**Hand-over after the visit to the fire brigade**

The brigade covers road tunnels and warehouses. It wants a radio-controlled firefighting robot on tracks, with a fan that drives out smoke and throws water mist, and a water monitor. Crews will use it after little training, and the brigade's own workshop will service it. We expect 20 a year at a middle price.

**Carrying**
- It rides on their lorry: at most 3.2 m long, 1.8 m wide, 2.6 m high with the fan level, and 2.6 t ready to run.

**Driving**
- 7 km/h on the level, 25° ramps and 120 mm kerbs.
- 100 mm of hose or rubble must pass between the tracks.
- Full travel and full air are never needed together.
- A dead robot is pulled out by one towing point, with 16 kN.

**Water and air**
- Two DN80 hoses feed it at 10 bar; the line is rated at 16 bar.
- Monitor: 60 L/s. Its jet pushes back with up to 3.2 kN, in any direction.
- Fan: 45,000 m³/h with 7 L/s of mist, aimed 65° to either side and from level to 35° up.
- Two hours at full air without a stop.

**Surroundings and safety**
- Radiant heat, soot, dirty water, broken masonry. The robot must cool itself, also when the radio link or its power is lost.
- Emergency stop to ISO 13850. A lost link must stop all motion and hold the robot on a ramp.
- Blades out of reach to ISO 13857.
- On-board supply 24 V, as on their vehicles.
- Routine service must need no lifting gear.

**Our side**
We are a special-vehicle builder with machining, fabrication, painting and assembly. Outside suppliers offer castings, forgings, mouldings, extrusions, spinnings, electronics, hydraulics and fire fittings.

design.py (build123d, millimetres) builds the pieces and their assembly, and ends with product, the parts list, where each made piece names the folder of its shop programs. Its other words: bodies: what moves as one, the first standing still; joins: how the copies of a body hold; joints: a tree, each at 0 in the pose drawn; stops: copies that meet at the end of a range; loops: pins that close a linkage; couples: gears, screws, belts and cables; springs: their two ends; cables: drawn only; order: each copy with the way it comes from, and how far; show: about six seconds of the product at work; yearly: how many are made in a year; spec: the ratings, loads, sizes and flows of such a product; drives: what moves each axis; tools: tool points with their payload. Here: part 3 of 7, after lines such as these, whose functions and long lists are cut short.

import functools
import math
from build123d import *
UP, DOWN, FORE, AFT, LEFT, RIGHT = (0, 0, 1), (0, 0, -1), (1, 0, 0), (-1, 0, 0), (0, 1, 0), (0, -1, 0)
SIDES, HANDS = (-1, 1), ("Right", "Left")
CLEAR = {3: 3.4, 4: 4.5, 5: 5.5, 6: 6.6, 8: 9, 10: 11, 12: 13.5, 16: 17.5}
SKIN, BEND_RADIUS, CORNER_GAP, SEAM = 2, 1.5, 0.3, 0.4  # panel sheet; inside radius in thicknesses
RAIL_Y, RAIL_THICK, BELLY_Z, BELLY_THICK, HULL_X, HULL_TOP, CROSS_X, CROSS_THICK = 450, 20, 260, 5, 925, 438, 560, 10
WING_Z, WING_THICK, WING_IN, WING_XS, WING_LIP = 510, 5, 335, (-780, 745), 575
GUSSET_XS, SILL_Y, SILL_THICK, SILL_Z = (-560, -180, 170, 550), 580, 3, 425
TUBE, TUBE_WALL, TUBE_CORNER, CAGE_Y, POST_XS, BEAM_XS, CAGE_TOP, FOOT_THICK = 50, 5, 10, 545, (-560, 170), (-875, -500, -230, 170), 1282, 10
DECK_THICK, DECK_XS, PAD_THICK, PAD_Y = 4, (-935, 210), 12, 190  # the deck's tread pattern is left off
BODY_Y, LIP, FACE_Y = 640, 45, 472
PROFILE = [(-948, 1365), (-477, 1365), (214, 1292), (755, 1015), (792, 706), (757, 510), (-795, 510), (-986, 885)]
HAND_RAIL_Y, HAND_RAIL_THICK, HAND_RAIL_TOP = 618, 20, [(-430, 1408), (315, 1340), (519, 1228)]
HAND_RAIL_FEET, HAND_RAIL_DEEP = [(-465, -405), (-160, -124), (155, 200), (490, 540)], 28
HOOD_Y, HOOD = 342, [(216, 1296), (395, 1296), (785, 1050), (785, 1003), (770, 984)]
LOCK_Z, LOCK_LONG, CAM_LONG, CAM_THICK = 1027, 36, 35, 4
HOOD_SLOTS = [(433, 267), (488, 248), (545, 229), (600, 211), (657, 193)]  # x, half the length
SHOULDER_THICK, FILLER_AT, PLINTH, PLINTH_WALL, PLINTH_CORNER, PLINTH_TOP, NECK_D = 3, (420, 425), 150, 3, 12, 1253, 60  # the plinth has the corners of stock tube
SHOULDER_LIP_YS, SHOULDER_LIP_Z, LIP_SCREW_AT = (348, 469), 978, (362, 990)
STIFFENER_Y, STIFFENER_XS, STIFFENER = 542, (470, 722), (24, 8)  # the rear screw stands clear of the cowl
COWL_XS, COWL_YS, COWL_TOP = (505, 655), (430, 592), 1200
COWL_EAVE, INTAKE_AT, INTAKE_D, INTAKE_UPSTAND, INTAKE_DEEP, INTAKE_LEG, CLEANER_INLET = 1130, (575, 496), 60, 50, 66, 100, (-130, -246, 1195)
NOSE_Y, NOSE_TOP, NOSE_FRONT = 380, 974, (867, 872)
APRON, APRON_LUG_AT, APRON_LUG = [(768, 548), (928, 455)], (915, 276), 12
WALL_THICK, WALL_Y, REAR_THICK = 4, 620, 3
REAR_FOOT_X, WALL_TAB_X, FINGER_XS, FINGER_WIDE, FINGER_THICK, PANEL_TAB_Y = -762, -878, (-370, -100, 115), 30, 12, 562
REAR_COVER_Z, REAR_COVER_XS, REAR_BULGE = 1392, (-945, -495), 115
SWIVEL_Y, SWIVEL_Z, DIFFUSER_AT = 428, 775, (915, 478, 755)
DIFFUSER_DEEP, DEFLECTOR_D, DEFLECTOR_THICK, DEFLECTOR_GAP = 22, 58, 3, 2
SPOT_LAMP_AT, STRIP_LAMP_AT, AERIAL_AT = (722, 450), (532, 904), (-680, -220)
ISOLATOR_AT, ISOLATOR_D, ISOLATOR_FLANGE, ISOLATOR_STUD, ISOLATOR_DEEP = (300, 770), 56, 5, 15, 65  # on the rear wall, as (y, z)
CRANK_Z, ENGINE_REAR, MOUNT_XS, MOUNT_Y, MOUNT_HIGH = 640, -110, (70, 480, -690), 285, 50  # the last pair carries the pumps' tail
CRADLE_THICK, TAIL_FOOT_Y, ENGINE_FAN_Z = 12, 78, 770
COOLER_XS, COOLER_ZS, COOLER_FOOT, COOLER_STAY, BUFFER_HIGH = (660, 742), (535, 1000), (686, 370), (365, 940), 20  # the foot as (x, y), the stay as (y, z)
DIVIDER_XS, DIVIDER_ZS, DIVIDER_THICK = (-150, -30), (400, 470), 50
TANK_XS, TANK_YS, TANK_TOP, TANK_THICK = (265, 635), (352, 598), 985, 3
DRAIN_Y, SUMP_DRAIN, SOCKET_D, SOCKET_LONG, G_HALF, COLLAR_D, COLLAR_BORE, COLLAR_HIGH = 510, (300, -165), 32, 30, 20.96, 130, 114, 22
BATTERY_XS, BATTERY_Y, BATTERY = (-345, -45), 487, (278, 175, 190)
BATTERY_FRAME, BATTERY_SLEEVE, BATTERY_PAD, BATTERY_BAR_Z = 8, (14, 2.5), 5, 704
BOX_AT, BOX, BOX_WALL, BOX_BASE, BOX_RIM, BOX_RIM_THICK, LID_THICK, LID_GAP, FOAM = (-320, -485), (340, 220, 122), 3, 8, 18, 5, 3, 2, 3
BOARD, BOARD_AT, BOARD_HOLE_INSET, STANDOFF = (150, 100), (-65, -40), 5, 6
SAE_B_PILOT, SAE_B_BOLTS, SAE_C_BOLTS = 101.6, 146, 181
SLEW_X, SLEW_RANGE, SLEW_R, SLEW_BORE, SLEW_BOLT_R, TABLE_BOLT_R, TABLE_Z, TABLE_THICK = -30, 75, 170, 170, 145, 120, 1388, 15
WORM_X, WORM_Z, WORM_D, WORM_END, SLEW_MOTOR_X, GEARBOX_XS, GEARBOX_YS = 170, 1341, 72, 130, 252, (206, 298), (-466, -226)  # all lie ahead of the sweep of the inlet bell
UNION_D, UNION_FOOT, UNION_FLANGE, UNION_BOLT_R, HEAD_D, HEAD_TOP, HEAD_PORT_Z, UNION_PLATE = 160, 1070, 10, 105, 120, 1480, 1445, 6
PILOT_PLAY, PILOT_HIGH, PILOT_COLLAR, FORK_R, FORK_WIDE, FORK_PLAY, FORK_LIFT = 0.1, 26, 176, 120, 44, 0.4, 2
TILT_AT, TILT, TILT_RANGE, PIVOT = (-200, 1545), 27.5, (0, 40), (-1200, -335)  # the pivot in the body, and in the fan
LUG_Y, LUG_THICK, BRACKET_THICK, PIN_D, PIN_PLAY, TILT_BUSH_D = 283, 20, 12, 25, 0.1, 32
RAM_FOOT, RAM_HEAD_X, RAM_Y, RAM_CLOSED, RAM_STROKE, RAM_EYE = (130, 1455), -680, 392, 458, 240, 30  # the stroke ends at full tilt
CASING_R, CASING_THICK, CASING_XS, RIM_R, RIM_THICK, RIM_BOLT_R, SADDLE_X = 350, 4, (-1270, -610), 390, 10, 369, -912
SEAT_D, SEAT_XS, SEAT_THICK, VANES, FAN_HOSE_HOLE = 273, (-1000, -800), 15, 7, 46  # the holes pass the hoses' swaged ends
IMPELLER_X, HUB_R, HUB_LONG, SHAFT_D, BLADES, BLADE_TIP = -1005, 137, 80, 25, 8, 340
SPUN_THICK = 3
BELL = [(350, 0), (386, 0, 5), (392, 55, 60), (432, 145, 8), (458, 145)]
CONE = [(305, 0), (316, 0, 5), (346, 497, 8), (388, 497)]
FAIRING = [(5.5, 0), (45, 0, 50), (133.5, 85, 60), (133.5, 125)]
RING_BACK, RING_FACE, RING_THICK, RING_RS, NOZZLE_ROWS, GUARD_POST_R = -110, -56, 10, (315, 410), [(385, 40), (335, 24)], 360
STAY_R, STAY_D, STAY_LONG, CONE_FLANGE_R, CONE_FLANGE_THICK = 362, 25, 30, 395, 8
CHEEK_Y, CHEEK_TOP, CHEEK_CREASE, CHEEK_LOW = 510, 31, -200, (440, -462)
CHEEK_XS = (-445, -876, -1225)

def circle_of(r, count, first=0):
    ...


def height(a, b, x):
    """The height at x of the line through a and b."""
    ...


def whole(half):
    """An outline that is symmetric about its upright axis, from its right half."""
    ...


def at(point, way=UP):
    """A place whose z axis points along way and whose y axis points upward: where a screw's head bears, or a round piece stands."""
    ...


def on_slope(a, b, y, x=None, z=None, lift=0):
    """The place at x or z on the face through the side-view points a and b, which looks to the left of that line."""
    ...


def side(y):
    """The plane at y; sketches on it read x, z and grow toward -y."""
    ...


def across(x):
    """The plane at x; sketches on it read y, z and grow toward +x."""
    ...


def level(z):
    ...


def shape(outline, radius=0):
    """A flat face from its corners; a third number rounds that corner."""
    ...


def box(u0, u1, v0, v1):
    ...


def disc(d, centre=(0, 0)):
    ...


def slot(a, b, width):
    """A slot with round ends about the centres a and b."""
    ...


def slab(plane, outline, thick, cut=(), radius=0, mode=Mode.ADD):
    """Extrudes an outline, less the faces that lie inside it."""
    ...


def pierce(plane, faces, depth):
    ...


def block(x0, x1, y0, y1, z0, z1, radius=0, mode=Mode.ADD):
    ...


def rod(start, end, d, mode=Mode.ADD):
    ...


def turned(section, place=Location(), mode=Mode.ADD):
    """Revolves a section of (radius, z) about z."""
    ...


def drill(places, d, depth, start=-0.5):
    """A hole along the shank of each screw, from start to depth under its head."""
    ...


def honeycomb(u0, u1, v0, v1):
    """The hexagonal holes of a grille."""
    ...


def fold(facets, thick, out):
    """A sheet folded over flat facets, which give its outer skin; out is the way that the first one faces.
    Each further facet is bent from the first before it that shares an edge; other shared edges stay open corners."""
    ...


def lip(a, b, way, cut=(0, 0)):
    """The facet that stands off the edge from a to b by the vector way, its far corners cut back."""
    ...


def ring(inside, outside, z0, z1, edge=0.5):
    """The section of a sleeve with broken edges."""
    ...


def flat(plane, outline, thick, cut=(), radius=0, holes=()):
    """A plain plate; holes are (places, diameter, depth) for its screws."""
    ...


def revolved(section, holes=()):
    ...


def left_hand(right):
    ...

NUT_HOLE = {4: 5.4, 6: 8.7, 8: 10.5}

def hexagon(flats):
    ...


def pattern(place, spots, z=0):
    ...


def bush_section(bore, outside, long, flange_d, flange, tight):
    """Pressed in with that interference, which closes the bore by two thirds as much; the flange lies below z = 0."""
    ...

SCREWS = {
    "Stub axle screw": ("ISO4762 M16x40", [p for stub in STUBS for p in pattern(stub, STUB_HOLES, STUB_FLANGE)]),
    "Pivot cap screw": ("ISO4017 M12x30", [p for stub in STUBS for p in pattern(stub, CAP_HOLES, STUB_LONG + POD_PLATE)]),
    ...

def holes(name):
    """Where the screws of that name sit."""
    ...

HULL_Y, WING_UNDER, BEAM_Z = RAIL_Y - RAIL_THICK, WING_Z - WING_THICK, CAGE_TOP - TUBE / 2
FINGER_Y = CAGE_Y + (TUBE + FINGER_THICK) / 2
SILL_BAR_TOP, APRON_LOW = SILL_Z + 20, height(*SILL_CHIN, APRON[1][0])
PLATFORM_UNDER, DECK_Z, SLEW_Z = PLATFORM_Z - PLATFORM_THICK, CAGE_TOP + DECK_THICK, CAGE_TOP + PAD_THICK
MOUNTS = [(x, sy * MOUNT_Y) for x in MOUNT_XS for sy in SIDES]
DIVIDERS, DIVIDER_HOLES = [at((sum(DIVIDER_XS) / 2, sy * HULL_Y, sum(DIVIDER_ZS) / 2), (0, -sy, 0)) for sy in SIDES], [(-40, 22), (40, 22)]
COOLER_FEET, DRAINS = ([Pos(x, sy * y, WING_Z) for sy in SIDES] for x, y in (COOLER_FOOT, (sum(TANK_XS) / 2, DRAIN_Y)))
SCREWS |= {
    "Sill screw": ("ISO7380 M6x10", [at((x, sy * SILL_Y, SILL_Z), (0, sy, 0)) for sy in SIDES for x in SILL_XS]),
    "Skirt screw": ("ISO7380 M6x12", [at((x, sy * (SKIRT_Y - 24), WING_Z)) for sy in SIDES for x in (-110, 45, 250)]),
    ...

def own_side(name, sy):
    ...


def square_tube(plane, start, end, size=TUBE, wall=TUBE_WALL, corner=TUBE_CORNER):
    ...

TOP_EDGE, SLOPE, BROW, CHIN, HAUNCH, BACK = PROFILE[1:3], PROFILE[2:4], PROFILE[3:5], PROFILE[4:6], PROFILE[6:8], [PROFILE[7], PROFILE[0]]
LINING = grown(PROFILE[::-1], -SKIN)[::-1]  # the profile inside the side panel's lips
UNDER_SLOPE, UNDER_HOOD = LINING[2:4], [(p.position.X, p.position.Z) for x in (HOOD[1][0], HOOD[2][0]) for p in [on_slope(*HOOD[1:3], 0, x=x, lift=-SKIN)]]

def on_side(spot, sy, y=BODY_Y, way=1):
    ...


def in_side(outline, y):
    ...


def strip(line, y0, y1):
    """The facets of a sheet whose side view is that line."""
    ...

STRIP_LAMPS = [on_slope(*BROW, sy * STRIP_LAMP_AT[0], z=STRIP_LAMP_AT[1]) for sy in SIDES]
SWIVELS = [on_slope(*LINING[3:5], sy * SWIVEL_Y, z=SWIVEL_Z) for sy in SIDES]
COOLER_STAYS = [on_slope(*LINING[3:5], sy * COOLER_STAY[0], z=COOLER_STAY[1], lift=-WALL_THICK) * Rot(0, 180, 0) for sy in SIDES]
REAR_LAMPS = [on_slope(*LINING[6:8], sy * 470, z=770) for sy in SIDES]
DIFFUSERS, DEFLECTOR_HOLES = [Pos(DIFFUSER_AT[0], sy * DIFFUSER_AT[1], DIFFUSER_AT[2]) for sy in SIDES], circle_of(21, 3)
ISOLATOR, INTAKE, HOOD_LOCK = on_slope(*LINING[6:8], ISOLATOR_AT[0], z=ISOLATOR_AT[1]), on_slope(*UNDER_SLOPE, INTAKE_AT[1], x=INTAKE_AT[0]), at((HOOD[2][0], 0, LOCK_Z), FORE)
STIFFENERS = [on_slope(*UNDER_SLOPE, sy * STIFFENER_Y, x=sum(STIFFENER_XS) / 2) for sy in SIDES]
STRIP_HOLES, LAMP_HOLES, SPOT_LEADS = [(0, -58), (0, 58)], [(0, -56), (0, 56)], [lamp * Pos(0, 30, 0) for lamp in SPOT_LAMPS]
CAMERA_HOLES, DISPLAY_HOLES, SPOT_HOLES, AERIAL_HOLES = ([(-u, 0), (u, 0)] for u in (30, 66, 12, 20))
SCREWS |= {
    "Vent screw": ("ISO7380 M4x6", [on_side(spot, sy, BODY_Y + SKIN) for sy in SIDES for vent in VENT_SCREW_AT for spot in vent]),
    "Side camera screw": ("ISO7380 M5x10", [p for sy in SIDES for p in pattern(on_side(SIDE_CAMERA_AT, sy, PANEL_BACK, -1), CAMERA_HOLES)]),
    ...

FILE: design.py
def make_right_shoulder():
    """The slope beside the hood, with the wall and the flange that carry the hood."""
    slope = lambda x, y: (x, -y, height(*UNDER_SLOPE, x))
    eave = lambda x: (x, 2 - HOOD_Y, height(*UNDER_HOOD, x))
    rear, front, wall, outer = height(*(p[::-1] for p in UNDER_SLOPE), DECK_Z + SHOULDER_THICK), 744, HOOD_Y - 2, BODY_Y - 9
    tab, (a, b) = [slope(rear, 450), slope(rear, 585)], HAND_RAIL_FEET[-1]
    relief = lambda y, wide: [slope(rear, y + wide), slope(rear + 6, y + wide), slope(rear + 6, y)]
    notch = [slope(a + 12, outer), slope(a + 12, HAND_RAIL_Y - 10), slope(b - 12, HAND_RAIL_Y - 10), slope(b - 12, outer)]  # for the hand rail's screw
    brow = Plane(on_slope(*LINING[3:5], 0, z=SHOULDER_LIP_Z, lift=SHOULDER_THICK))
    knee = Axis(slope(rear, 0), Vector(slope(front, 0)) - slope(rear, 0)).intersect(brow)
    nose = [slope(front, SHOULDER_LIP_YS[1]), *(slope(knee.X, y) for y in reversed(SHOULDER_LIP_YS)), slope(front, SHOULDER_LIP_YS[0])]
    with BuildPart() as shoulder:
        fold([[slope(rear, wall + 12), *relief(450, -4), *tab, *relief(585, 4)[::-1], slope(rear, outer), *notch, slope(front, outer), *nose, slope(front, wall), slope(290, wall)],
              [slope(290, wall), slope(front, wall), (778, -wall, 1016), eave(778), eave(400), (290, -wall, eave(400)[2])],
              lip(eave(400), eave(778), (0, 38, 0)), lip(*tab, (BEAM_XS[-1] - 18 - rear, 0, 0)), lip(*nose[1:3], brow.origin - knee)], SHOULDER_THICK, UP)
        drill([on_slope(*UNDER_SLOPE, -FILLER_AT[1], x=FILLER_AT[0])], NECK_D + 24, 4)
        drill(own_side("Slope screw", -1) + own_side("Hood screw", -1), NUT_HOLE[6], 6)
        drill(own_side("Shoulder screw", -1), CLEAR[5], 4)
        drill(own_side("Shoulder lip screw", -1) + own_side("Stiffener screw", -1), CLEAR[6], 4)
        drill(own_side("Spot lamp screw", -1), CLEAR[5], 4)
        drill(SPOT_LEADS[:1], 10, 4)
    return shoulder.part


def make_left_shoulder():
    with BuildPart() as shoulder:
        add(left_hand(make_right_shoulder()))
        drill([INTAKE], INTAKE_D + 0.4, 4)
    return shoulder.part


def make_shoulder_stiffener():
    (wide, thick), spots = STIFFENER, [(0, (STIFFENERS[0].inverse() * p).position.Y) for p in own_side("Stiffener screw", -1)]
    return flat(level(-SHOULDER_THICK - thick), slot(*spots, wide), thick, [disc(6, spot) for spot in spots])


def make_intake_elbow():
    """Welded through the shoulder; its mouth stands above the cowl's eave, so that run-off passes it by."""
    with BuildPart() as elbow:
        with BuildLine(Plane.YZ) as middle:
            FilletPolyline((0, INTAKE_UPSTAND), (0, -INTAKE_DEEP), (INTAKE_LEG, -INTAKE_DEEP), radius=INTAKE_D)
        with BuildSketch(level(INTAKE_UPSTAND)):
            Circle(INTAKE_D / 2)
            Circle(INTAKE_D / 2 - 1.5, mode=Mode.SUBTRACT)
        sweep(path=middle.line)
    return elbow.part


PLINTH_FOOT = height(*UNDER_SLOPE, FILLER_AT[0])
PLINTH_MITRE = math.degrees(math.atan2(SLOPE[1][1] - SLOPE[0][1], SLOPE[1][0] - SLOPE[0][0]))


def make_filler_plinth():
    with BuildPart() as plinth:
        square_tube(Plane.XY, -PLINTH / 2, PLINTH_TOP - PLINTH_FOOT, PLINTH, PLINTH_WALL, PLINTH_CORNER)
        split(bisect_by=Plane.XY.rotated((0, -PLINTH_MITRE, 0)))
    return plinth.part


def make_plinth_lid():
    half = PLINTH / 2
    return flat(Plane.XY, box(-half, half, -half, half), PLINTH_WALL, [disc(NECK_D + 3)], PLINTH_CORNER)


def make_intake_cowl():
    """Closed uphill; the air comes in, and water runs out, under the eave of its outboard cheek."""
    (x0, x1), (y0, y1) = COWL_XS, COWL_YS
    ground = lambda x: height(*UNDER_SLOPE, x) + 0.1
    line = [(x0, ground(x0)), (x0, COWL_TOP), (x1 - 28, COWL_TOP), (x1, COWL_TOP - 28), (x1, ground(x1 - SKIN))]
    eave = [(x1 - 4, COWL_TOP - 32), (x1 - 4, COWL_EAVE), (height(line[0][::-1], line[-1][::-1], COWL_EAVE), COWL_EAVE)]
    with BuildPart() as cowl:
        fold([*strip(line[1:], y0, y1), *strip(line[:2], y0, y1), in_side(line, y0), in_side([*line[:-1], *eave], y1)], SKIN, UP)
    return cowl.part


def make_hood():
    with BuildPart() as hood:
        facets = strip(HOOD, -HOOD_Y, HOOD_Y)
        fold([facets[1], facets[0], *facets[2:]], SKIN, UP)
        for x, half in HOOD_SLOTS:
            pierce(Plane(on_slope(*HOOD[1:3], 0, x=x, lift=-SKIN)), [slot((10 - half, 0), (half - 10, 0), 20)], SKIN + 1)
        drill(holes("Hood screw"), CLEAR[6], 3)
        drill([HOOD_LOCK], 22.3, 3)
    return hood.part


def make_hood_lock():
    """A quarter-turn lock, drawn shut and with its insert fixed"""
    with BuildPart() as lock:
        turned([(0, -LOCK_LONG), (11, -LOCK_LONG), (11, 0), (14, 0), (14, 2), (11, 5), (8, 5), (8, 3), (0, 3)])
        block(-1.2, 1.2, -4, 4, -6, 3, mode=Mode.SUBTRACT)  # keyway
        block(-4, 4, -4, 4, 0.5 - LOCK_LONG - CAM_THICK, -LOCK_LONG)  # the square that drives the cam
        drill(local("Cam screw", HOOD_LOCK), 6, 14)
    return lock.part


def make_lock_cam():
    """Reaches down behind the front wall."""
    return flat(level(-LOCK_LONG - CAM_THICK), box(-9.5, 9.5, -CAM_LONG, 9.5), CAM_THICK, [shape(box(-4.1, 4.1, -4.1, 4.1))], 5)


def make_front_wall():
    brow, chin = LINING[3:5], LINING[4:6]
    along = lambda line, z: (height(*(p[::-1] for p in line), z), z)
    line = [along(brow, 1003), LINING[4], along(chin, WING_Z), (712, WING_Z)]
    with BuildPart() as wall:
        fold(strip(line, -WALL_Y, WALL_Y), WALL_THICK, FORE)
        for face, z, v0, v1 in ((brow, 820, -92, 150), (chin, 620, -72, 62)):  # the cooler's openings, and the mesh beside the nose
            plane = Plane(on_slope(*face, 0, z=z, lift=-WALL_THICK))
            mesh = [f for sy in SIDES for f in honeycomb(sy * SWIVEL_Y - 44, sy * SWIVEL_Y + 44, 0 if face is brow else v0, v1 + 16)]
            pierce(plane, [shape(box(-350, 350, v0, v1), 20), *mesh], WALL_THICK + 1)
        drill(holes("Face screw") + holes("Shoulder lip screw"), NUT_HOLE[6], 8)
        drill(holes("Strip lamp screw"), 4, 12)
        drill(holes("Front wall screw"), CLEAR[8], 5)
        drill(holes("Swivel screw"), CLEAR[6], 5)
        drill(SWIVELS, 24, 5)
        drill(COOLER_STAYS, NUT_HOLE[8], 5)
        drill(STRIP_LAMPS, 12, 7)
    return wall.part


def make_nose():
    x, z = NOSE_FRONT
    gap = lambda line, z: (height(*(p[::-1] for p in line), z) + SKIN, z)
    top, foot = gap(LINING[3:5], NOSE_TOP), APRON[0][0] + 4
    wall = [top, NOSE_FRONT, (x, height(*APRON, x)), (foot, height(*APRON, foot)), gap(LINING[4:6], 620), gap(LINING[4:6], LINING[4][1])]
    with BuildPart() as nose:
        fold([*strip(wall[:2], -NOSE_Y, NOSE_Y), *(in_side(wall, sy * NOSE_Y) for sy in SIDES)], SKIN, UP)
        drill(holes("Grille screw"), CLEAR[4], 3)
    return nose.part


def make_grille():
    x, y = NOSE_FRONT[0], NOSE_Y - SKIN
    low, high = height(*APRON, x) + 2, NOSE_FRONT[1] - 4
    face = [(x, v, z) for v, z in box(-y, y, low, high)]
    with BuildPart() as grille:
        fold([face, lip(face[1], face[2], (-30, 0, 0), (24, 4)), lip(face[3], face[0], (-30, 0, 0), (4, 24))], SKIN, FORE)
        drill(holes("Grille screw"), NUT_HOLE[4], 5)
        pierce(across(x - SKIN), honeycomb(12 - y, y - 12, low + 6, high - 6), SKIN + 1)
    return grille.part


def make_apron():
    spot = lambda x, y: (x, y, height(*APRON, x))
    (rear, _), (front, _), wide, bay = *APRON, SILL_Y - SILL_THICK - 1, NOSE_Y - 14
    half = [(front, RAIL_Y), (front - 7, RAIL_Y), (front - 7, RAIL_Y + 4), (front, RAIL_Y + 4), (front, wide), (rear, wide), (rear, bay), (NOSE_FRONT[0] - 12, bay)]
    with BuildPart() as apron:
        fold([[spot(x, y) for x, y in [*half, *((x, -y) for x, y in reversed(half))]],
              *(lip(spot(front, sy * (RAIL_Y + 4)), spot(front, sy * wide), (0, 0, APRON_LOW - APRON[1][1])) for sy in SIDES)], SKIN, UP)
        drill(holes("Apron screw"), CLEAR[8], 3)
        drill(holes("Apron lip screw") + holes("Apron lug screw"), CLEAR[6], 3)
    return apron.part


def make_rear_wall():
    along = lambda line, z: (height(*(p[::-1] for p in line), z), z)
    back, under = [LINING[7], LINING[0]], REAR_COVER_Z - SKIN
    low, knee, high, top = along(LINING[6:8], WING_Z), LINING[7], along(back, 1350), along(back, under)
    neck = BODY_Y - LIP - 6
    upper = [(knee, -WALL_Y), (knee, WALL_Y), (high, WALL_Y), (high, neck), (top, neck), (top, -neck), (high, -neck), (high, -WALL_Y)]
    with BuildPart() as wall:
        fold([[(x, y, z) for (x, z), y in upper], *strip([knee, low, (REAR_FOOT_X + 16, WING_Z)], -WALL_Y, WALL_Y), *strip([top, (top[0] + 40, under)], -neck, neck)], REAR_THICK, AFT)
        pierce(Plane(on_slope(*back, 0, z=1100, lift=-REAR_THICK)), [shape(box(-520, 520, -150, 150), 30)], REAR_THICK + 1)
        drill(holes("Rear wall screw") + holes("Cover lip screw"), NUT_HOLE[6], 6)
        drill(holes("Rear lamp screw"), NUT_HOLE[4], 8)
        drill(REAR_LAMPS, 12, 4)
        drill([ISOLATOR], ISOLATOR_D + 1, 4)
        drill(holes("Isolator screw"), NUT_HOLE[6], ISOLATOR_FLANGE + 4)
        drill(holes("Rear foot screw"), CLEAR[8], 4)
    return wall.part


def make_wall_tab():
    """Holds the top of the rear wall to the side beam."""
    z = CAGE_TOP - TUBE - WALL_THICK
    wall = on_slope(LINING[7], LINING[0], 0, z=z + WALL_THICK).position.X + REAR_THICK + 0.05
    return flat(level(z), box(wall, WALL_TAB_X + 16, -20, 20), WALL_THICK, [disc(CLEAR[6], (WALL_TAB_X, 0))])


def make_panel_bearer():
    """Welded to the side beam; its fingers reach through the deck to the side panel's top lip."""
    foot, web, outline = BEAM_Z - 12, BEAM_Z + 12, []
    for x in reversed(FINGER_XS):
        a, b = x + FINGER_WIDE / 2, x - FINGER_WIDE / 2
        outline += [(a, web), (a, height(*LINING[1:3], a)), (b, height(*LINING[1:3], b)), (b, web)]
    outline = [(outline[-1][0], foot), (outline[0][0], foot), *outline[1:-1]]
    return flat(side(FINGER_THICK / 2), outline, FINGER_THICK, holes=[([Pos(0, FINGER_Y, 0) * p for p in own_side("Panel top screw", -1)], 6, 20)])


REAR_GRILLE, TAIL_PIPE = on_slope(LINING[7], LINING[0], 0, z=1112), (-310, -4)


def make_rear_grille():
    """A hipped box with slots, which stands on the rear wall."""
    face = [(u, v, REAR_BULGE) for u, v in box(-560, 560, -150, 200)]
    foot = [(u, v, 1.05) for u, v in box(-588, 588, -212, 215)]
    with BuildPart() as grille:
        fold([face, *([face[k - 1], face[k], foot[k], foot[k - 1]] for k in range(4))], SKIN, UP)
        slots = [slot((u - 140, v), (u + 140, v), 18) for u in (-350, 0, 350) for v in range(-110, 170, 38) if u >= 0 or abs(v - TAIL_PIPE[1]) > 45]
        pierce(level(REAR_BULGE - SKIN), [*slots, disc(68, TAIL_PIPE)], SKIN + 1)
    return grille.part


def make_rear_cover():
    (x0, x1), wide, neck, foot = REAR_COVER_XS, BODY_Y - 14, BODY_Y - LIP - 5, DECK_Z + SKIN
    top = [(x, y, REAR_COVER_Z) for x, y in [(x0, -wide), (x1 - 14, -wide), (x1, -neck), (x1, neck), (x1 - 14, wide), (x0, wide)]]
    drop = (0, 0, PROFILE[0][1] + 1 - REAR_COVER_Z)
    with BuildPart() as cover:
        fold([top, lip(top[0], top[1], drop), lip(top[4], top[5], drop), *strip([(x1, REAR_COVER_Z), (x1 + 40, foot), (x1 + 78, foot)], -neck, neck)], SKIN, UP)
        drill(holes("Rear cover screw") + holes("Cover lip screw"), CLEAR[6], 3)
        drill(holes("Aerial screw"), CLEAR[5], 3)
        drill([at((*AERIAL_AT, REAR_COVER_Z))], 14, 3)
    return cover.part


def make_tail_cover():
    z = HULL_TOP + SKIN
    with BuildPart() as cover:
        fold(strip([(-HULL_X, z), (WING_XS[0] - 22, z), (WING_XS[0] - 22, WING_Z)], -RAIL_Y - 6, RAIL_Y + 6), SKIN, UP)
        drill(holes("Tail cover screw"), CLEAR[6], 3)
    return cover.part


DIFFUSER = [(88, -46), (92, -46), (92, -40), (66, -31), (42, -18), (27, -5), (23, 0), (10, 0), (10, -DIFFUSER_DEEP), (30, -DIFFUSER_DEEP), (40, -26), (64, -37)]


def make_diffuser():
    """The sheet of water from the deflector follows its underside, and leaves as a curtain round the front of the pod; M20 on its swivel."""
    return revolved(DIFFUSER, [(pattern(at((0, 0, -DIFFUSER_DEEP), DOWN), DEFLECTOR_HOLES), 4, 10)])


def make_deflector():
    """Turns the jet to a flat sheet."""
    return flat(Plane.XY, disc(DEFLECTOR_D), DEFLECTOR_THICK, [disc(CLEAR[4], spot) for spot in DEFLECTOR_HOLES])


def make_deflector_spacer():
    return flat(Plane.XY, disc(8), DEFLECTOR_GAP, [disc(4.3)])


def make_right_swivel():
    start = SWIVELS[0]
    x, y, z = DIFFUSER_AT
    ball, knee = (start * Pos(0, 0, 52)).position, (x, -y, z + 26)
    with BuildPart() as swivel:
        ribs = [(r, z + step) for z in (5, 13) for r, step in ((37, 0), (34, 1), (34, 3), (37, 4))]
        turned([(0, 0), (37, 0), *ribs, (37, 22), (33, 26), (33, 72), (26, 82), (0, 82)], start)
        rod(ball, knee, 42)
        turned([(0, -20), (10, -20), (10, 0), (23, 0), (23, 52, 20), (0, 52)], Pos(x, -y, z))
        for a, b, d in ((start.position, (start * Pos(0, 0, 62)).position, 16), (ball, knee, 12), ((x, -y, z + 36), (x, -y, z - 20), 14)):
            rod(a, b, d, Mode.SUBTRACT)
        drill(own_side("Swivel screw", -1), 6, 20)
    return swivel.part


def make_left_swivel():
    return left_hand(make_right_swivel())


def make_strip_lamp():
    with BuildPart() as lamp:
        slab(Plane.XY, slot((0, -56), (0, 56), 28), 5, [disc(CLEAR[4], spot) for spot in STRIP_HOLES])
        slab(level(5), slot((0, -40), (0, 40), 20), 9)
    return lamp.part


def make_work_lamp():
    with BuildPart() as lamp:
        slab(Plane.XY, box(-28, 28, -64, 64), 4, [disc(CLEAR[4], spot) for spot in LAMP_HOLES], 12)
        block(-28, 28, -48, 48, 4, 16, 8)
        block(-20, 20, -38, 38, 12, 16, 5, Mode.SUBTRACT)
    return lamp.part


def make_work_lamp_lens():
    return flat(level(12), box(-20, 20, -38, 38), 4, radius=5)


def make_spot_lamp():
    """Its foot stands on the slope; the barrel looks level."""
    barrel = Pos(0, 0, 62) * Rot(90 + PLINTH_MITRE, 0, 0)
    with BuildPart() as lamp:
        turned([(0, 0), (20, 0), (20, 14), (12, 18), (12, 40), (0, 40)])
        turned([(0, -42), (22, -42), (33, -26), (33, 18), (38, 22), (38, 44), (32, 44), (30, 38), (0, 40)], barrel)
        add(barrel * Rot(0, 0, 20) * Solid.revolve(Plane.XZ * shape(box(35, 38, 44, 58)), 140, Axis.Z))  # visor
        drill(pattern(at((0, 0, 0), DOWN), SPOT_HOLES), 5, 11)
    return lamp.part


def make_camera():
    """z is its line of sight."""
    with BuildPart() as camera:
        block(-48, 48, -26, 26, 0, 42, 16)
        chamfer(camera.edges().group_by(Axis.Z)[-1], 8)
        turned([(0, 42), (17, 42), (17, 52), (13, 52), (12, 48), (0, 49)])
        drill(pattern(at((0, 0, 0), DOWN), CAMERA_HOLES), 5, 10)
    return camera.part


def make_front_camera():
    with BuildPart() as camera:
        slab(Plane.XY, box(-62, 62, -18, 18), 4, [disc(CLEAR[5], (u, 0)) for u in (-52, 52)], 6)
        block(-40, 40, -24, 24, 0, 62, 5)
        block(-44, 44, 24, 27, 0, 76)  # visor
        drill([at((u, 0, 62)) for u in (-19, 19)], 26, 4)
    return camera.part


def make_aerial():
    return revolved([(0, 0), (32, 0), (32, 10), (24, 14), (26, 48, 22), (0, 48)], [(pattern(at((0, 0, 0), DOWN), AERIAL_HOLES), 5, 11)])


def make_display():
    with BuildPart() as display:
        slab(Plane.XY, box(-74, 74, -42, 42), 4, [disc(CLEAR[4], spot) for spot in DISPLAY_HOLES], 6)
        block(-58, 58, -40, 40, 4, 14, 5)
        block(-38, 38, -30, 30, 13, 14, 2, Mode.SUBTRACT)
        block(-54, 54, -32, 32, -30, 0, 4)
        with Locations((0, 0, 15)), GridLocations(96, 16, 2, 4):
            Cylinder(5.5, 2)  # keys
    return display.part


def panel_switch():
    """The contact housing, the M22 thread and the collar."""
    turned([(0, -47), (10, -47), (10, -13), (11, -13), (11, 0), (14.75, 0), (14.75, 11), (0, 11)])


def make_stop_button():
    with BuildPart() as button:
        panel_switch()
        turned([(0, 11), (9, 11), (9, 20), (20, 20), (20, 39, 9), (0, 39)])
    return button.part


def make_key_switch():
    with BuildPart() as switch:
        panel_switch()
        rod((0, 0, 11), (0, 0, 16), 20)
        block(-1.2, 1.2, -10, 10, 16, 36)
    return switch.part


def make_switch_nut():
    return flat(level(-SKIN - 6), hexagon(27), 6, [disc(22)])


# ---------------------------------------------------------------- power pack, tanks and electrics
ENGINE_FOOT, SLEEVE_LONG = WING_UNDER + MOUNT_HIGH, BATTERY_BAR_Z - WING_Z - BATTERY_FRAME
CONTROL_BOX, LID_Z = Pos(*BOX_AT, WING_Z + BOX_BASE), BOX[2] + BOX_RIM_THICK + LID_GAP
LID_X, LID_Y = ((size + BOX_RIM) / 2 for size in BOX[:2])
LID_HOLES = [*((u, sy * LID_Y) for sy in SIDES for u in (-LID_X, -60, 60, LID_X)), (-LID_X, 0), (LID_X, 0)]
BOARD_HOLES = box(BOARD_HOLE_INSET - BOARD[0] / 2, BOARD[0] / 2 - BOARD_HOLE_INSET, BOARD_HOLE_INSET - BOARD[1] / 2, BOARD[1] / 2 - BOARD_HOLE_INSET)
STANDOFFS = pattern(CONTROL_BOX * Pos(*BOARD_AT, 0), BOARD_HOLES)
MODULES = {"Safety relay": (-112, 57), "Slew driver": (-18, 57), "Radio receiver": (100, 57), "Fuse box": (100, -38)}
MODULE_HOLES, MODULE_HIGH, FUSE_BOX_WIDE = [(-38, 0), (38, 0)], 36, 116
GLAND_D, GLAND_ZS, GLAND_PITCH = 16, (68, 100), 38
GLAND_ROWS = [["stop button", "rear bus", "rear video", "front bus", "front video", "aerial", "monitor bus"], ["pump coils", "valve coils", "slew motor", "rear power", "front power", "monitor", "minus", "plus"]]
GLAND_SPOTS = {name: ((k - (len(row) - 1) / 2) * GLAND_PITCH, z) for row, z in zip(GLAND_ROWS, GLAND_ZS) for k, name in enumerate(row)}  # one cable to each gland
END_GLANDS = {"key": -15, "vent": 40}  # in the rear end of the box
NODES, NODE_HOLES, PORT_PITCH = [Pos(x, -420, WING_Z) * Rot(0, 0, 90) for x in (-660, 160)], [(-63, 0), (63, 0)], 26
SLOPE_SENSOR = Pos(-705, -550, WING_Z) * Rot(0, 0, 90)  # the controller keeps the main valve shut where the ground can't hold weight and jet
SOCKETS = {"rear bus": (-38, 38), "pump coils": (5, 38), "valve coils": (45, 38), "front bus": (62, 8), "radio": (62, -14), "monitor bus": (62, -30), "supply": (-62, -14)}  # on the board
TANK_LONG, TANK_WIDE = TANK_XS[1] - TANK_XS[0], TANK_YS[1] - TANK_YS[0]
TANKS = [Pos(sum(TANK_XS) / 2, sy * sum(TANK_YS) / 2, WING_Z + 4) for sy in SIDES]
TANK_HIGH = TANK_TOP - TANK_THICK - WING_Z - 4
NECK_LONG = PLINTH_TOP + 27 - TANK_TOP
NECK_SPOT, DIP_SPOTS = (FILLER_AT[0] - sum(TANK_XS) / 2, sum(TANK_YS) / 2 - FILLER_AT[1]), [(-140, -20), (125, 85)]  # suction, return
GROMMETS = {"Deck": (24, 14, DECK_THICK), "Floor": (24, 17, WING_THICK), "Shoulder": (10, 6, SHOULDER_THICK), "Fan": (FAN_HOSE_HOLE, 27, CASING_THICK)}  # hole, bore, panel; they are slit, and go on after the hoses

DIP_D, DIP_WALL, DIP_LONG, DIP_TOP, COLLAR_SPOT = 28, 2, 455, TANK_TOP + 15, (70, -25)
SPOUT, SPOUT_LONG = at((0, 0, 28), FORE), 40  # of the elbows on the dip pipes
PUMPS, BUFFERS, COOLER_LUG = at((ENGINE_REAR, 0, CRANK_Z), AFT), [*COOLER_FEET, *COOLER_STAYS], 6
SCREWS |= {
    "Cooler screw": ("ISO4017 M8x12", [p * Pos(0, 0, BUFFER_HIGH + COOLER_LUG) for p in BUFFERS]),
    "Cradle bolt": ("ISO4762 M12x25", [at((MOUNT_XS[2], sy * TAIL_FOOT_Y, ENGINE_FOOT + CRADLE_THICK + 12)) for sy in SIDES]),
    "Engine bolt": ("ISO4017 M12x25", [at((x, y, ENGINE_FOOT + 12)) for x, y in MOUNTS]),
    "Pump bolt": ("ISO4762 M16x40", [at((ENGINE_REAR - 20, sy * SAE_C_BOLTS / 2, CRANK_Z), AFT) for sy in SIDES]),
    "Board screw": ("ISO4762 M3x12", [p * Pos(0, 0, STANDOFF + 1.6) for p in STANDOFFS]),
    "Module screw": ("ISO7380 M4x8", [p for spot in MODULES.values() for p in pattern(CONTROL_BOX * Pos(*spot, 4), MODULE_HOLES)]),
    "Node screw": ("ISO7380 M4x8", [p for node in (*NODES, SLOPE_SENSOR) for p in pattern(node, NODE_HOLES, 4)]),
    "Lid screw": ("ISO7380 M4x10", pattern(CONTROL_BOX, LID_HOLES, LID_Z + LID_THICK)),
}


def make_engine():
    """Four cylinders, 2.4 litres, with its flywheel housing, fan, alternator and starter."""
    with BuildPart() as engine:
        slab(across(20), whole([(110, 540), (165, 620), (135, 760), (135, 990)]), 530, radius=12)
        block(70, 500, -115, 115, 425, 545, 30)  # sump
        block(40, 530, -85, 85, 990, 1055, 25)  # rocker cover
        turned([(0, 0), (120, 0), (195, 50), (195, 132), (0, 132)], at((ENGINE_REAR, 0, CRANK_Z), FORE))
        rod((550, 0, CRANK_Z - 30), (590, 0, CRANK_Z - 30), 150)  # crank pulley
        rod((550, 0, ENGINE_FAN_Z), (645, 0, ENGINE_FAN_Z), 110)
        for k in range(7):
            add(Solid.make_box(4, 80, 163, Plane((-2, -40, 45))).moved(Pos(624, 0, ENGINE_FAN_Z) * Rot(360 * k / 7, 0, 0) * Rot(0, 0, 28)))
        rod((390, 190, 860), (560, 190, 860), 130)  # alternator
        rod((20, 185, 680), (240, 185, 680), 100)  # starter
        slab(across(50), box(125, 205, 910, 1000), 330, radius=20)  # the heat shield round the exhaust manifold
        rod((230, 160, 990), (230, 160, 1000), 56, Mode.SUBTRACT)
        block(60, 500, -195, -130, 900, 975, 15)  # inlet manifold
        block(250, 500, -225, -140, 700, 830, 15)  # injection pump
        rod((150, -150, 690), (150, -270, 690), 90)  # oil filter
        for x, y in MOUNTS[:4]:
            block(x - 40, x + 40, *sorted((y * 0.4, y * 1.13)), ENGINE_FOOT, ENGINE_FOOT + 12)
            block(x - 40, x + 40, *sorted((y * 0.4, y * 0.7)), ENGINE_FOOT, ENGINE_FOOT + 60)
        drill(holes("Engine bolt")[:4], CLEAR[12], 16)
        drill(holes("Pump bolt"), 16, 46)
        drill([at((ENGINE_REAR, 0, CRANK_Z), AFT)], 127.1, 14)
    return engine.part


def make_engine_mount():
    return revolved([(0, -15), (6, -15), (6, 0), (37.5, 0), (37.5, MOUNT_HIGH), (0, MOUNT_HIGH)], [([Pos(0, 0, MOUNT_HIGH)], 12, 14)])


def make_pumps():
    """Two travel pumps, the fan pump and a gear pump on one through-drive; z points aft from the SAE C flange."""
    with BuildPart() as pumps:
        rod((0, 0, -12), (0, 0, 0), 127)
        slab(Plane.XY, whole([(60, -80), (112, -20), (112, 20), (60, 80)]), 20, [disc(CLEAR[16], (sx * SAE_C_BOLTS / 2, 0)) for sx in SIDES], 12)
        rod((0, 0, 20), (0, 0, 600), 110)
        for z0, z1 in ((24, 200), (215, 390), (405, 550)):
            block(-70, 70, -90, 90, z0, z1, 25)
            block(-45, 45, 90, 130, z0 + 30, z1 - 30, 6)  # servo valve with its coils
        block(-50, 50, -58, 58, 570, 650, 20)
        foot, tail = ENGINE_FOOT + CRADLE_THICK - CRANK_Z, ENGINE_REAR - MOUNT_XS[2]
        block(-TAIL_FOOT_Y - 20, TAIL_FOOT_Y + 20, foot, foot + 12, tail - 22, tail + 22)  # tail bracket
        block(-30, 30, foot, -40, tail - 22, tail + 22)
        drill(local("Cradle bolt", PUMPS), CLEAR[12], 13)
    return pumps.part


def make_pump_cradle():
    x, reach = MOUNT_XS[2], MOUNT_Y + 35
    return flat(level(ENGINE_FOOT), box(x - 28, x + 28, -reach, reach), CRADLE_THICK, radius=12, holes=[(holes("Engine bolt")[4:], CLEAR[12], CRADLE_THICK + 1), (holes("Cradle bolt"), 12, CRADLE_THICK + 13)])


def make_flow_divider():
    """Gives the front and the rear pod of a side equal shares of oil, both ways, so that a lifted pod can't take it all. z points off the rail."""
    long, high = DIVIDER_XS[1] - DIVIDER_XS[0], DIVIDER_ZS[1] - DIVIDER_ZS[0]
    with BuildPart() as divider:
        block(-long / 2, long / 2, -high / 2, high / 2, 0, DIVIDER_THICK, 3)
        drill(pattern(Location(), DIVIDER_HOLES, DIVIDER_THICK), CLEAR[8], DIVIDER_THICK + 1)
    return divider.part


def make_cooler():
    """Core, side tanks and the shroud round the engine's fan; it stands on two rubber buffers, and two more stay its top."""
    (rear, front), (low, high), (x, y), (stay_y, stay_z) = COOLER_XS, COOLER_ZS, COOLER_FOOT, COOLER_STAY
    with BuildPart() as cooler:
        block(rear - 20, rear, -272, 272, low, high)
        rod((rear - 52, 0, ENGINE_FAN_Z), (rear - 20, 0, ENGINE_FAN_Z), 456)
        block(rear - 17, rear, -269, 269, low + 3, high - 3, mode=Mode.SUBTRACT)
        rod((rear - 52, 0, ENGINE_FAN_Z), (rear - 17, 0, ENGINE_FAN_Z), 450, Mode.SUBTRACT)
        block(rear, front, -340, 340, low, high, 6)
        for sy in SIDES:
            block(x - 17, x + 17, *sorted((sy * 330, sy * (y + 20))), WING_Z + BUFFER_HIGH, WING_Z + BUFFER_HIGH + COOLER_LUG)
            slab(Plane(COOLER_STAYS[sy > 0]).offset(BUFFER_HIGH), box(*sorted((sy * -18, sy * 35)), -22, 22), COOLER_LUG)
        pierce(across(front - 6), [shape(box(v, v + 10, low + 30, high - 30)) for v in range(-265, 265, 20)], 7)  # fins
        rod((700, 300, high), (700, 300, high + 22), 50)
        drill(holes("Cooler screw"), CLEAR[8], COOLER_LUG + 1)
    return cooler.part


def make_buffer():
    """A stud below, a tapped hole on top."""
    return revolved([(0, -20), (4, -20), (4, 0), (15, 0), (15, BUFFER_HIGH), (0, BUFFER_HIGH)], [([Pos(0, 0, BUFFER_HIGH)], 8, 7)])


def canister(sy, d):
    """A drum that hangs on two straps from the cage."""
    top, y = CAGE_TOP - TUBE, sy * 310
    z = top - 20 - d / 2
    with BuildPart() as drum:
        turned([(0, 0), (d / 2, 0, 15), (d / 2, 440, 15), (32, 440), (32, 490), (0, 490)], at((-590, y, z), FORE))
        for x in BEAM_XS[1:3]:
            rod((x - 15, y, z), (x + 15, y, z), d + 8)
            block(x - 15, x + 15, y - 20, y + 20, z, top)
            block(x - 15, x + 15, *sorted((y, sy * 460)), top - 5, top)
        drill(own_side("Hanger screw", sy), CLEAR[5], 6)
    return drum.part


def make_air_cleaner():
    with BuildPart() as cleaner:
        add(canister(-1, 170))
        turned([(0, -82), (INTAKE_D / 2, -82, 20), (INTAKE_D / 2, 0), (0, 0)], at(CLEANER_INLET, FORE))  # inlet elbow
    return cleaner.part


def make_silencer():
    return canister(1, 190)


def make_tank_base():
    x, y = TANK_LONG / 2 + 30, TANK_WIDE / 2 + 5
    spots = [(p.position.X - sum(TANK_XS) / 2, p.position.Y + sum(TANK_YS) / 2) for p in own_side("Tank screw", -1)]
    return flat(level(-4), box(-x, x, -y, y), 4, [disc(SOCKET_D + 0.4, (0, sum(TANK_YS) / 2 - DRAIN_Y)), *(disc(CLEAR[8], spot) for spot in spots)], 6)


def half_wall(long, wide, high, thick):
    """Two of these make the four walls of a tank or box."""
    face = [(u, -wide / 2, z) for u, z in box(-long / 2, long / 2, 0, high)]
    with BuildPart() as wall:
        fold([face, lip(face[1], face[2], (0, wide - thick, 0))], thick, RIGHT)
    return wall.part


def make_tank_wall():
    return half_wall(TANK_LONG, TANK_WIDE, TANK_HIGH, TANK_THICK)


def make_tank_lid():
    x, y = TANK_LONG / 2, TANK_WIDE / 2
    return flat(level(-TANK_THICK / 2), box(-x, x, -y, y), TANK_THICK, [disc(NECK_D - 6, NECK_SPOT), disc(COLLAR_BORE, COLLAR_SPOT), *(disc(DIP_D + 0.3, spot) for spot in DIP_SPOTS)])


def make_dip_pipe():
    return flat(level(-DIP_LONG), disc(DIP_D), DIP_LONG, [disc(DIP_D - 2 * DIP_WALL)])


def make_hose_nipple(d, bore):
    """An elbow that is welded on a dip pipe; the hose's nut goes on its thread."""
    z = SPOUT.position.Z
    with BuildPart() as nipple:
        rod((0, 0, 0), (0, 0, z), DIP_D)
        block(-19, 19, -19, 19, z - 19, z + 19, 5)
        rod((0, 0, z), (SPOUT_LONG, 0, z), d)
        rod((0, 0, 0), (0, 0, z + 14), bore + 1, Mode.SUBTRACT)
        rod((0, 0, z), (SPOUT_LONG, 0, z), bore, Mode.SUBTRACT)
    return nipple.part


def make_drain_socket():
    return revolved(ring(G_HALF, SOCKET_D, 0, SOCKET_LONG))


def make_drain_plug():
    with BuildPart() as plug:
        turned([(0, -14), (G_HALF / 2, -14), (G_HALF / 2, 0), (13, 0), (13, 4), (0, 4)])
        slab(level(-4), hexagon(10), 8, mode=Mode.SUBTRACT)
    return plug.part


def make_cleaning_collar():
    return flat(Plane.XY, disc(COLLAR_D), COLLAR_HIGH, [disc(COLLAR_BORE)])


def make_cleaning_cover():
    r = COLLAR_D / 2
    return revolved([(r, -15), (r + 6, -15), (r + 6, 6, 3), (24, 6), (24, 22), (0, 22), (0, 0), (r, 0)])


def make_filler_neck():
    return flat(Plane.XY, disc(NECK_D), NECK_LONG, [disc(NECK_D - 6)])


def make_filler_cap():
    with BuildPart() as cap:
        turned([(NECK_D / 2, -22), (47, -22), (47, -4), (42, 0), (36, 0), (34, 16, 6), (0, 18), (0, 0), (NECK_D / 2, 0)])
        drill(pattern(Location(), circle_of(51, 12)), 14, 23)
    return cap.part


def make_battery():
    x, y, z = BATTERY[0] / 2, BATTERY[1] / 2, BATTERY[2]
    with BuildPart() as battery:
        block(-x, x, -y, y, 0, z, 8)
        for sx in SIDES:
            rod((sx * 110, -58, z), (sx * 110, -58, z + 18), 18)
    return battery.part


def make_battery_frame():
    x, y = BATTERY[0] / 2 + 0.2, BATTERY[1] / 2 + 0.2
    bays = [shape(box(c - x, c + x, BATTERY_Y - y, BATTERY_Y + y), 4) for c in BATTERY_XS]
    xs = [p.position.X for p in holes("Battery bolt")]
    outline = box(BATTERY_XS[0] - x - 9, BATTERY_XS[1] + x + 9, BATTERY_Y - y - 15, BATTERY_Y + y + 15)
    lug = lambda k, way: [(outline[k][0], BATTERY_Y - way * 15), (xs[-k] + way * 13, BATTERY_Y - way * 15), (xs[-k] + way * 13, BATTERY_Y + way * 15), (outline[k][0], BATTERY_Y + way * 15)]
    return flat(level(WING_Z), [*outline[:2], *lug(1, 1), *outline[2:], *lug(0, -1)], BATTERY_FRAME, [*bays, *(disc(8, (x, BATTERY_Y)) for x in xs)], 6)


def make_battery_bar():
    xs = [p.position.X for p in holes("Battery bolt")]
    return flat(level(BATTERY_BAR_Z), box(xs[0] - 16, xs[-1] + 16, BATTERY_Y - 15, BATTERY_Y + 15), 4, radius=5, holes=[(holes("Battery bolt"), CLEAR[8], 6)])


def make_battery_sleeve():
    return flat(Plane.XY, disc(BATTERY_SLEEVE[0]), SLEEVE_LONG, [disc(BATTERY_SLEEVE[0] - 2 * BATTERY_SLEEVE[1])])


def make_battery_pad():
    """The bar, drawn down on its sleeves, squeezes it by a fifth."""
    return flat(level(-BATTERY_PAD), box(-120, 120, -14, 14), BATTERY_PAD, radius=3)


def make_valve_block():
    """Tilt valve, brake valve and filter. Its relief valve keeps the cylinders' force within what the trunnions bear.
    The brake valve sends charge pressure to the four brakes while a track is to move, and vents them otherwise."""
    with BuildPart() as valves:
        block(-125, 85, -575, -405, WING_Z, WING_Z + 8, 6)
        block(-95, 55, -545, -435, WING_Z + 8, WING_Z + 110)
        for x in (-70, -20, 30):
            block(x - 21, x + 21, -525, -455, WING_Z + 110, WING_Z + 155, 4)
            rod((x, -585, WING_Z + 132), (x, -395, WING_Z + 132), 38)
        drill(holes("Valve block screw"), CLEAR[8], 9)
    return valves.part


def local(name, place):
    return [place.inverse() * p for p in holes(name)]


def round_box(by):
    """The outline of the control box's walls, grown by so much."""
    return shape(box(-BOX[0] / 2 - by, BOX[0] / 2 + by, -BOX[1] / 2 - by, BOX[1] / 2 + by), max(3, 6 + by / 2))


def make_box_base():
    """Its threads are blind, and the screws that hold it lie outside the walls."""
    x, y, deep = BOX[0] / 2 + 6, BOX[1] / 2 + BOX_RIM, 6.2
    return flat(level(-BOX_BASE), box(-x, x, -y, y), BOX_BASE, radius=6, holes=[(local("Control box screw", CONTROL_BOX), CLEAR[5], BOX_BASE + 1),
                (local("Module screw", CONTROL_BOX), 4, 4 + deep), (pattern(Pos(*BOARD_AT), BOARD_HOLES), 3, deep)])


def make_box_wall():
    return half_wall(*BOX, BOX_WALL)


def make_gland_wall():
    with BuildPart() as wall:
        add(make_box_wall())
        drill([at((u, -BOX[1] / 2, z), RIGHT) for u, z in GLAND_SPOTS.values()], GLAND_D + 0.2, BOX_WALL + 1)
        drill([at((BOX[0] / 2, -v, GLAND_ZS[1]), FORE) for v in END_GLANDS.values()], GLAND_D + 0.2, BOX_WALL + 1)
    return wall.part


def make_box_rim():
    reach = [disc(9, (p.position.X, p.position.Y)) for p in local("Control box screw", CONTROL_BOX)]  # for the driver
    return flat(level(BOX[2]), round_box(BOX_RIM), BOX_RIM_THICK, [round_box(-10), *reach, *(disc(4, spot) for spot in LID_HOLES)])


def make_box_lid():
    return flat(level(LID_Z), round_box(BOX_RIM), LID_THICK, [disc(CLEAR[4], spot) for spot in LID_HOLES])


def make_lid_frame():
    """Bears on the rim outside the gasket, and so sets its squeeze."""
    return flat(level(LID_Z - LID_GAP), round_box(BOX_RIM), LID_GAP, [round_box(2), *(disc(CLEAR[4], spot) for spot in LID_HOLES)])


def make_lid_gasket():
    """Foam, squeezed by a third."""
    return flat(level(LID_Z - FOAM), round_box(0), FOAM, [round_box(-9)])


def make_terminal_fuse():
    with BuildPart() as fuse:
        rod((0, 0, -17), (0, 0, -1), 32)
        block(-12, 12, -40, -12, -17, 5, 2)
        rod((0, 0, -17), (0, 0, -1), 18, Mode.SUBTRACT)
    return fuse.part


def make_battery_switch():
    """Its handle is outside the body and takes a padlock; z points out of the rear wall."""
    with BuildPart() as switch:
        slab(Plane.XY, box(-52, 52, -34, 34), ISOLATOR_FLANGE, radius=24)
        turned([(0, 20 - ISOLATOR_DEEP), (ISOLATOR_D / 2, 20 - ISOLATOR_DEEP, 3), (ISOLATOR_D / 2, 12), (16, 16), (16, 24), (0, 24)])
        block(-7, 7, -36, 36, 24, 44, 5)  # handle
        rod((-7, 26, 34), (7, 26, 34), 8, Mode.SUBTRACT)
        for sx in SIDES:
            rod((sx * ISOLATOR_STUD, 0, -ISOLATOR_DEEP), (sx * ISOLATOR_STUD, 0, 0), 10)
        drill(local("Isolator screw", ISOLATOR), CLEAR[6], ISOLATOR_FLANGE + 1)
    return switch.part


def make_gland():
    """Drawn open; its seal closes on a cable of 4.5 to 10."""
    with BuildPart() as gland:
        slab(Plane.XY, hexagon(19), 5)
        turned([(0, -8), (GLAND_D / 2, -8), (GLAND_D / 2, 5), (9, 5), (9, 23, 3), (0, 23)])
        rod((0, 0, -8), (0, 0, 23), 10, Mode.SUBTRACT)
    return gland.part


def make_vent_plug():
    with BuildPart() as plug:
        slab(Plane.XY, hexagon(19), 8)
        rod((0, 0, -8), (0, 0, 0), GLAND_D)
    return plug.part


def make_gland_nut():
    return flat(level(-BOX_WALL - 5), hexagon(22), 5, [disc(GLAND_D)])


def make_grommet(hole, bore, panel):
    """The panel lies under z = 0."""
    r = hole / 2
    return revolved([(bore / 2, -panel - 2), (r, -panel - 2), (1.1 * r, -panel), (r, -panel), (r, 0), (r + 3, 0), (r + 3, 2.5), (bore / 2, 2.5)])


def make_trim(long, wide, panel):
    """A rubber edge trim in a hose opening; the plate lies under z = 0."""
    opening = lambda by: slot((-long / 2, 0), (long / 2, 0), wide + 2 * by)
    with BuildPart() as trim:
        for by, z, high in ((3, 0, 2.5), (0, -panel, panel), (1, -panel - 2, 2)):
            slab(level(z), opening(by), high, [opening(-3)])
    return trim.part


def make_standoff():
    return flat(Plane.XY, disc(6), STANDOFF, [disc(3.2)])


def make_controller_board():
    x, y = BOARD[0] / 2, BOARD[1] / 2
    return flat(Plane.XY, box(-x, x, -y, y), 1.6, [disc(3.2, spot) for spot in BOARD_HOLES])


def module_foot(spots):
    reach = spots[1][0] + 7
    slab(Plane.XY, box(-reach, reach, -14, 14), 4, [disc(CLEAR[4], spot) for spot in spots], 4)


def make_module(high, wide=56, spots=MODULE_HOLES):
    with BuildPart() as module:
        module_foot(spots)
        block(-30, 30, -wide / 2, wide / 2, 0, high, 3)
        block(-24, 24, 20 - wide / 2, wide / 2 - 20, high, high + 10)  # terminals
    return module.part


def node_ports(rows):
    return [((k - 1.5) * PORT_PITCH, (j - (rows - 1) / 2) * PORT_PITCH) for j in range(rows) for k in range(4)]


def make_bus_node(rows=4):
    """A sealed input and output module with keyed M12 plugs, a finger's room apart; that of the supply is L-coded, for 16 A."""
    with BuildPart() as node:
        module_foot(NODE_HOLES)
        block(-55, 55, -rows * PORT_PITCH / 2 - 3, rows * PORT_PITCH / 2 + 3, 0, 24, 3)
        with Locations([(u, v, 31) for u, v in node_ports(rows)]):
            Cylinder(7.5, 14)
    return node.part


# ---------------------------------------------------------------- turret and fan
FAN = Pos(TILT_AT[0], 0, TILT_AT[1]) * Rot(0, -TILT, 0) * Pos(-PIVOT[0], 0, -PIVOT[1])
SLEW, TABLE_TOP = Pos(SLEW_X, 0, 0), TABLE_Z + TABLE_THICK
SLEW_MOTOR, SLEW_ENCODER = at((SLEW_MOTOR_X, GEARBOX_YS[1], WORM_Z), LEFT), at((WORM_X, WORM_END, WORM_Z), LEFT)
ROTOR_HOLES, ROTOR_TOP = circle_of(70, 4, 45), TABLE_TOP + FORK_LIFT
PILOT_BORE_R, PILOT_R, PILOT_STEP = (UNION_D + PILOT_PLAY) / 2, (SLEW_BORE - PILOT_PLAY) / 2, PAD_THICK - 1
PILOT_RING = [(PILOT_BORE_R + 1, 0), (PILOT_COLLAR / 2, 0), (PILOT_COLLAR / 2, PILOT_STEP), (PILOT_R, PILOT_STEP), (PILOT_R, PILOT_HIGH - 3), (PILOT_R - 1.5, PILOT_HIGH), (PILOT_BORE_R, PILOT_HIGH), (PILOT_BORE_R, 1)]
BRACKET_YS = (LUG_Y - 1 - BRACKET_THICK / 2, LUG_Y + LUG_THICK + 3.5 + BRACKET_THICK / 2)
PIN_LONG = BRACKET_YS[1] - BRACKET_YS[0] + BRACKET_THICK
TRUNNION_SHOULDER = RAM_Y - RAM_EYE / 2 - 0.5 - CASING_R
TRUNNION_LONG = TRUNNION_SHOULDER + RAM_EYE + 1
RAM_HEAD = (FAN * Pos(RAM_HEAD_X, 0, 0)).position
RAM_WAY = (RAM_HEAD - Vector(RAM_FOOT[0], 0, RAM_FOOT[1])).normalized()
RAM_OUT = (RAM_HEAD - Vector(RAM_FOOT[0], 0, RAM_FOOT[1])).length - RAM_CLOSED
RAMS = [Location(Plane((RAM_FOOT[0], sy * RAM_Y, RAM_FOOT[1]), RAM_WAY, RAM_WAY.cross(Vector(LEFT)))) for sy in SIDES]
TRUNNIONS = [*(on_side(RAM_FOOT, sy, CASING_R) for sy in SIDES), *(FAN * on_side((RAM_HEAD_X, 0), sy, CASING_R) for sy in SIDES)]
TILT_PINS = [on_side(TILT_AT, sy, BRACKET_YS[1] + BRACKET_THICK / 2, -1) for sy in SIDES]
TILT_WASHERS = [*(p * Pos(0, 0, TRUNNION_LONG) for p in TRUNNIONS), *(p * Pos(0, 0, PIN_LONG) for p in TILT_PINS)]
TILT_BUSH = bush_section(PIN_D, TILT_BUSH_D, LUG_THICK, 44, 3, 0.06)
TILT_PIN = [(0, -8), (19, -8), (20, -7), (20, 0), ((PIN_D - PIN_PLAY) / 2, 0), ((PIN_D - PIN_PLAY) / 2, PIN_LONG - 1.3), (PIN_D / 2 - 1, PIN_LONG - 0.3), (0, PIN_LONG - 0.3)]
TRUNNION = [(0, 0), (24, 0), (25, 1), (25, TRUNNION_SHOULDER - 5), (20, TRUNNION_SHOULDER), (PIN_D / 2, TRUNNION_SHOULDER), (PIN_D / 2, TRUNNION_LONG - 1), (PIN_D / 2 - 1, TRUNNION_LONG), (0, TRUNNION_LONG)]
MOTOR_SEAT = ring(SAE_B_PILOT, SEAT_D - 2 * CASING_THICK - 0.4, 0, SEAT_THICK, 0.8)
MOTOR_X, MOTOR_LONG, SHAFT_END = SEAT_XS[0] + SEAT_THICK, 195, 52
KEY_WIDE, KEYWAY_TO = 8, SHAFT_D / 2 + 3.3  # DIN 6885
IMPELLER_HUB = [(SHAFT_D / 2 + 0.5, 0), (HUB_R, 0), (HUB_R, HUB_LONG), (110, HUB_LONG), (104, SHAFT_END + 1), (SHAFT_D / 2 + 0.5, SHAFT_END + 1), (SHAFT_D / 2, SHAFT_END + 0.5), (SHAFT_D / 2, 0.5)]
IMPELLER, FAN_MOTOR = at((IMPELLER_X, 0, 0), AFT), at((MOTOR_X, 0, 0), FORE)
BELL_AT, CONE_AT = at((CASING_XS[0] - SPUN_THICK, 0, 0), AFT), at((CASING_XS[1] + CONE[-1][1], 0, 0), AFT)
FAIRING_AT = at((SEAT_XS[1] + FAIRING[-1][1] + 0.5, 0, 0), AFT)
SPACER_TUBE, FAIRING_SPACER_LONG = (20, 4), FAIRING_AT.position.X - MOTOR_X - MOTOR_LONG
INLET_X = CASING_XS[0] - SPUN_THICK - BELL[-1][1]
STAYS, CONE_FLANGE_X = circle_of(STAY_R, 8, 22.5), RING_BACK - STAY_LONG - CONE_FLANGE_THICK
MOUTH_POST_LONG, MOUTH_THICK = -5 - RING_FACE, 5
MOUTH_POSTS = circle_of(GUARD_POST_R, 4)
MIST_NOZZLES = [at((RING_FACE, *spot), FORE) for r, count in NOZZLE_ROWS for spot in circle_of(r, count, 180 / count)]
FAN_HOSES = [(-828, 235), (-828, 305), (-890, 252)]  # x and angle of the holes for oil out, oil back, drain and speed pickup
SHELF_THICK, SHELF_SPOTS = 8, [(-850, 478), (-800, 462), (-750, 478)]
CHEEK_BROW = Vector(40, 80, 0)
CHEEK_LAMPS = [at(Vector(CHEEK_XS[0] + 22, sy * (CHEEK_Y - 44), -85), (2, sy, 0)) for sy in SIDES]
MARKERS = [on_side((-492, -78), sy, CHEEK_Y) for sy in SIDES]
FAN_CAMERA = Pos(-490, 35 - CHEEK_Y, CHEEK_TOP)
FAN_NODE, INCLINOMETER = (on_side((-1020, -250), sy, LUG_Y + LUG_THICK) for sy in SIDES)
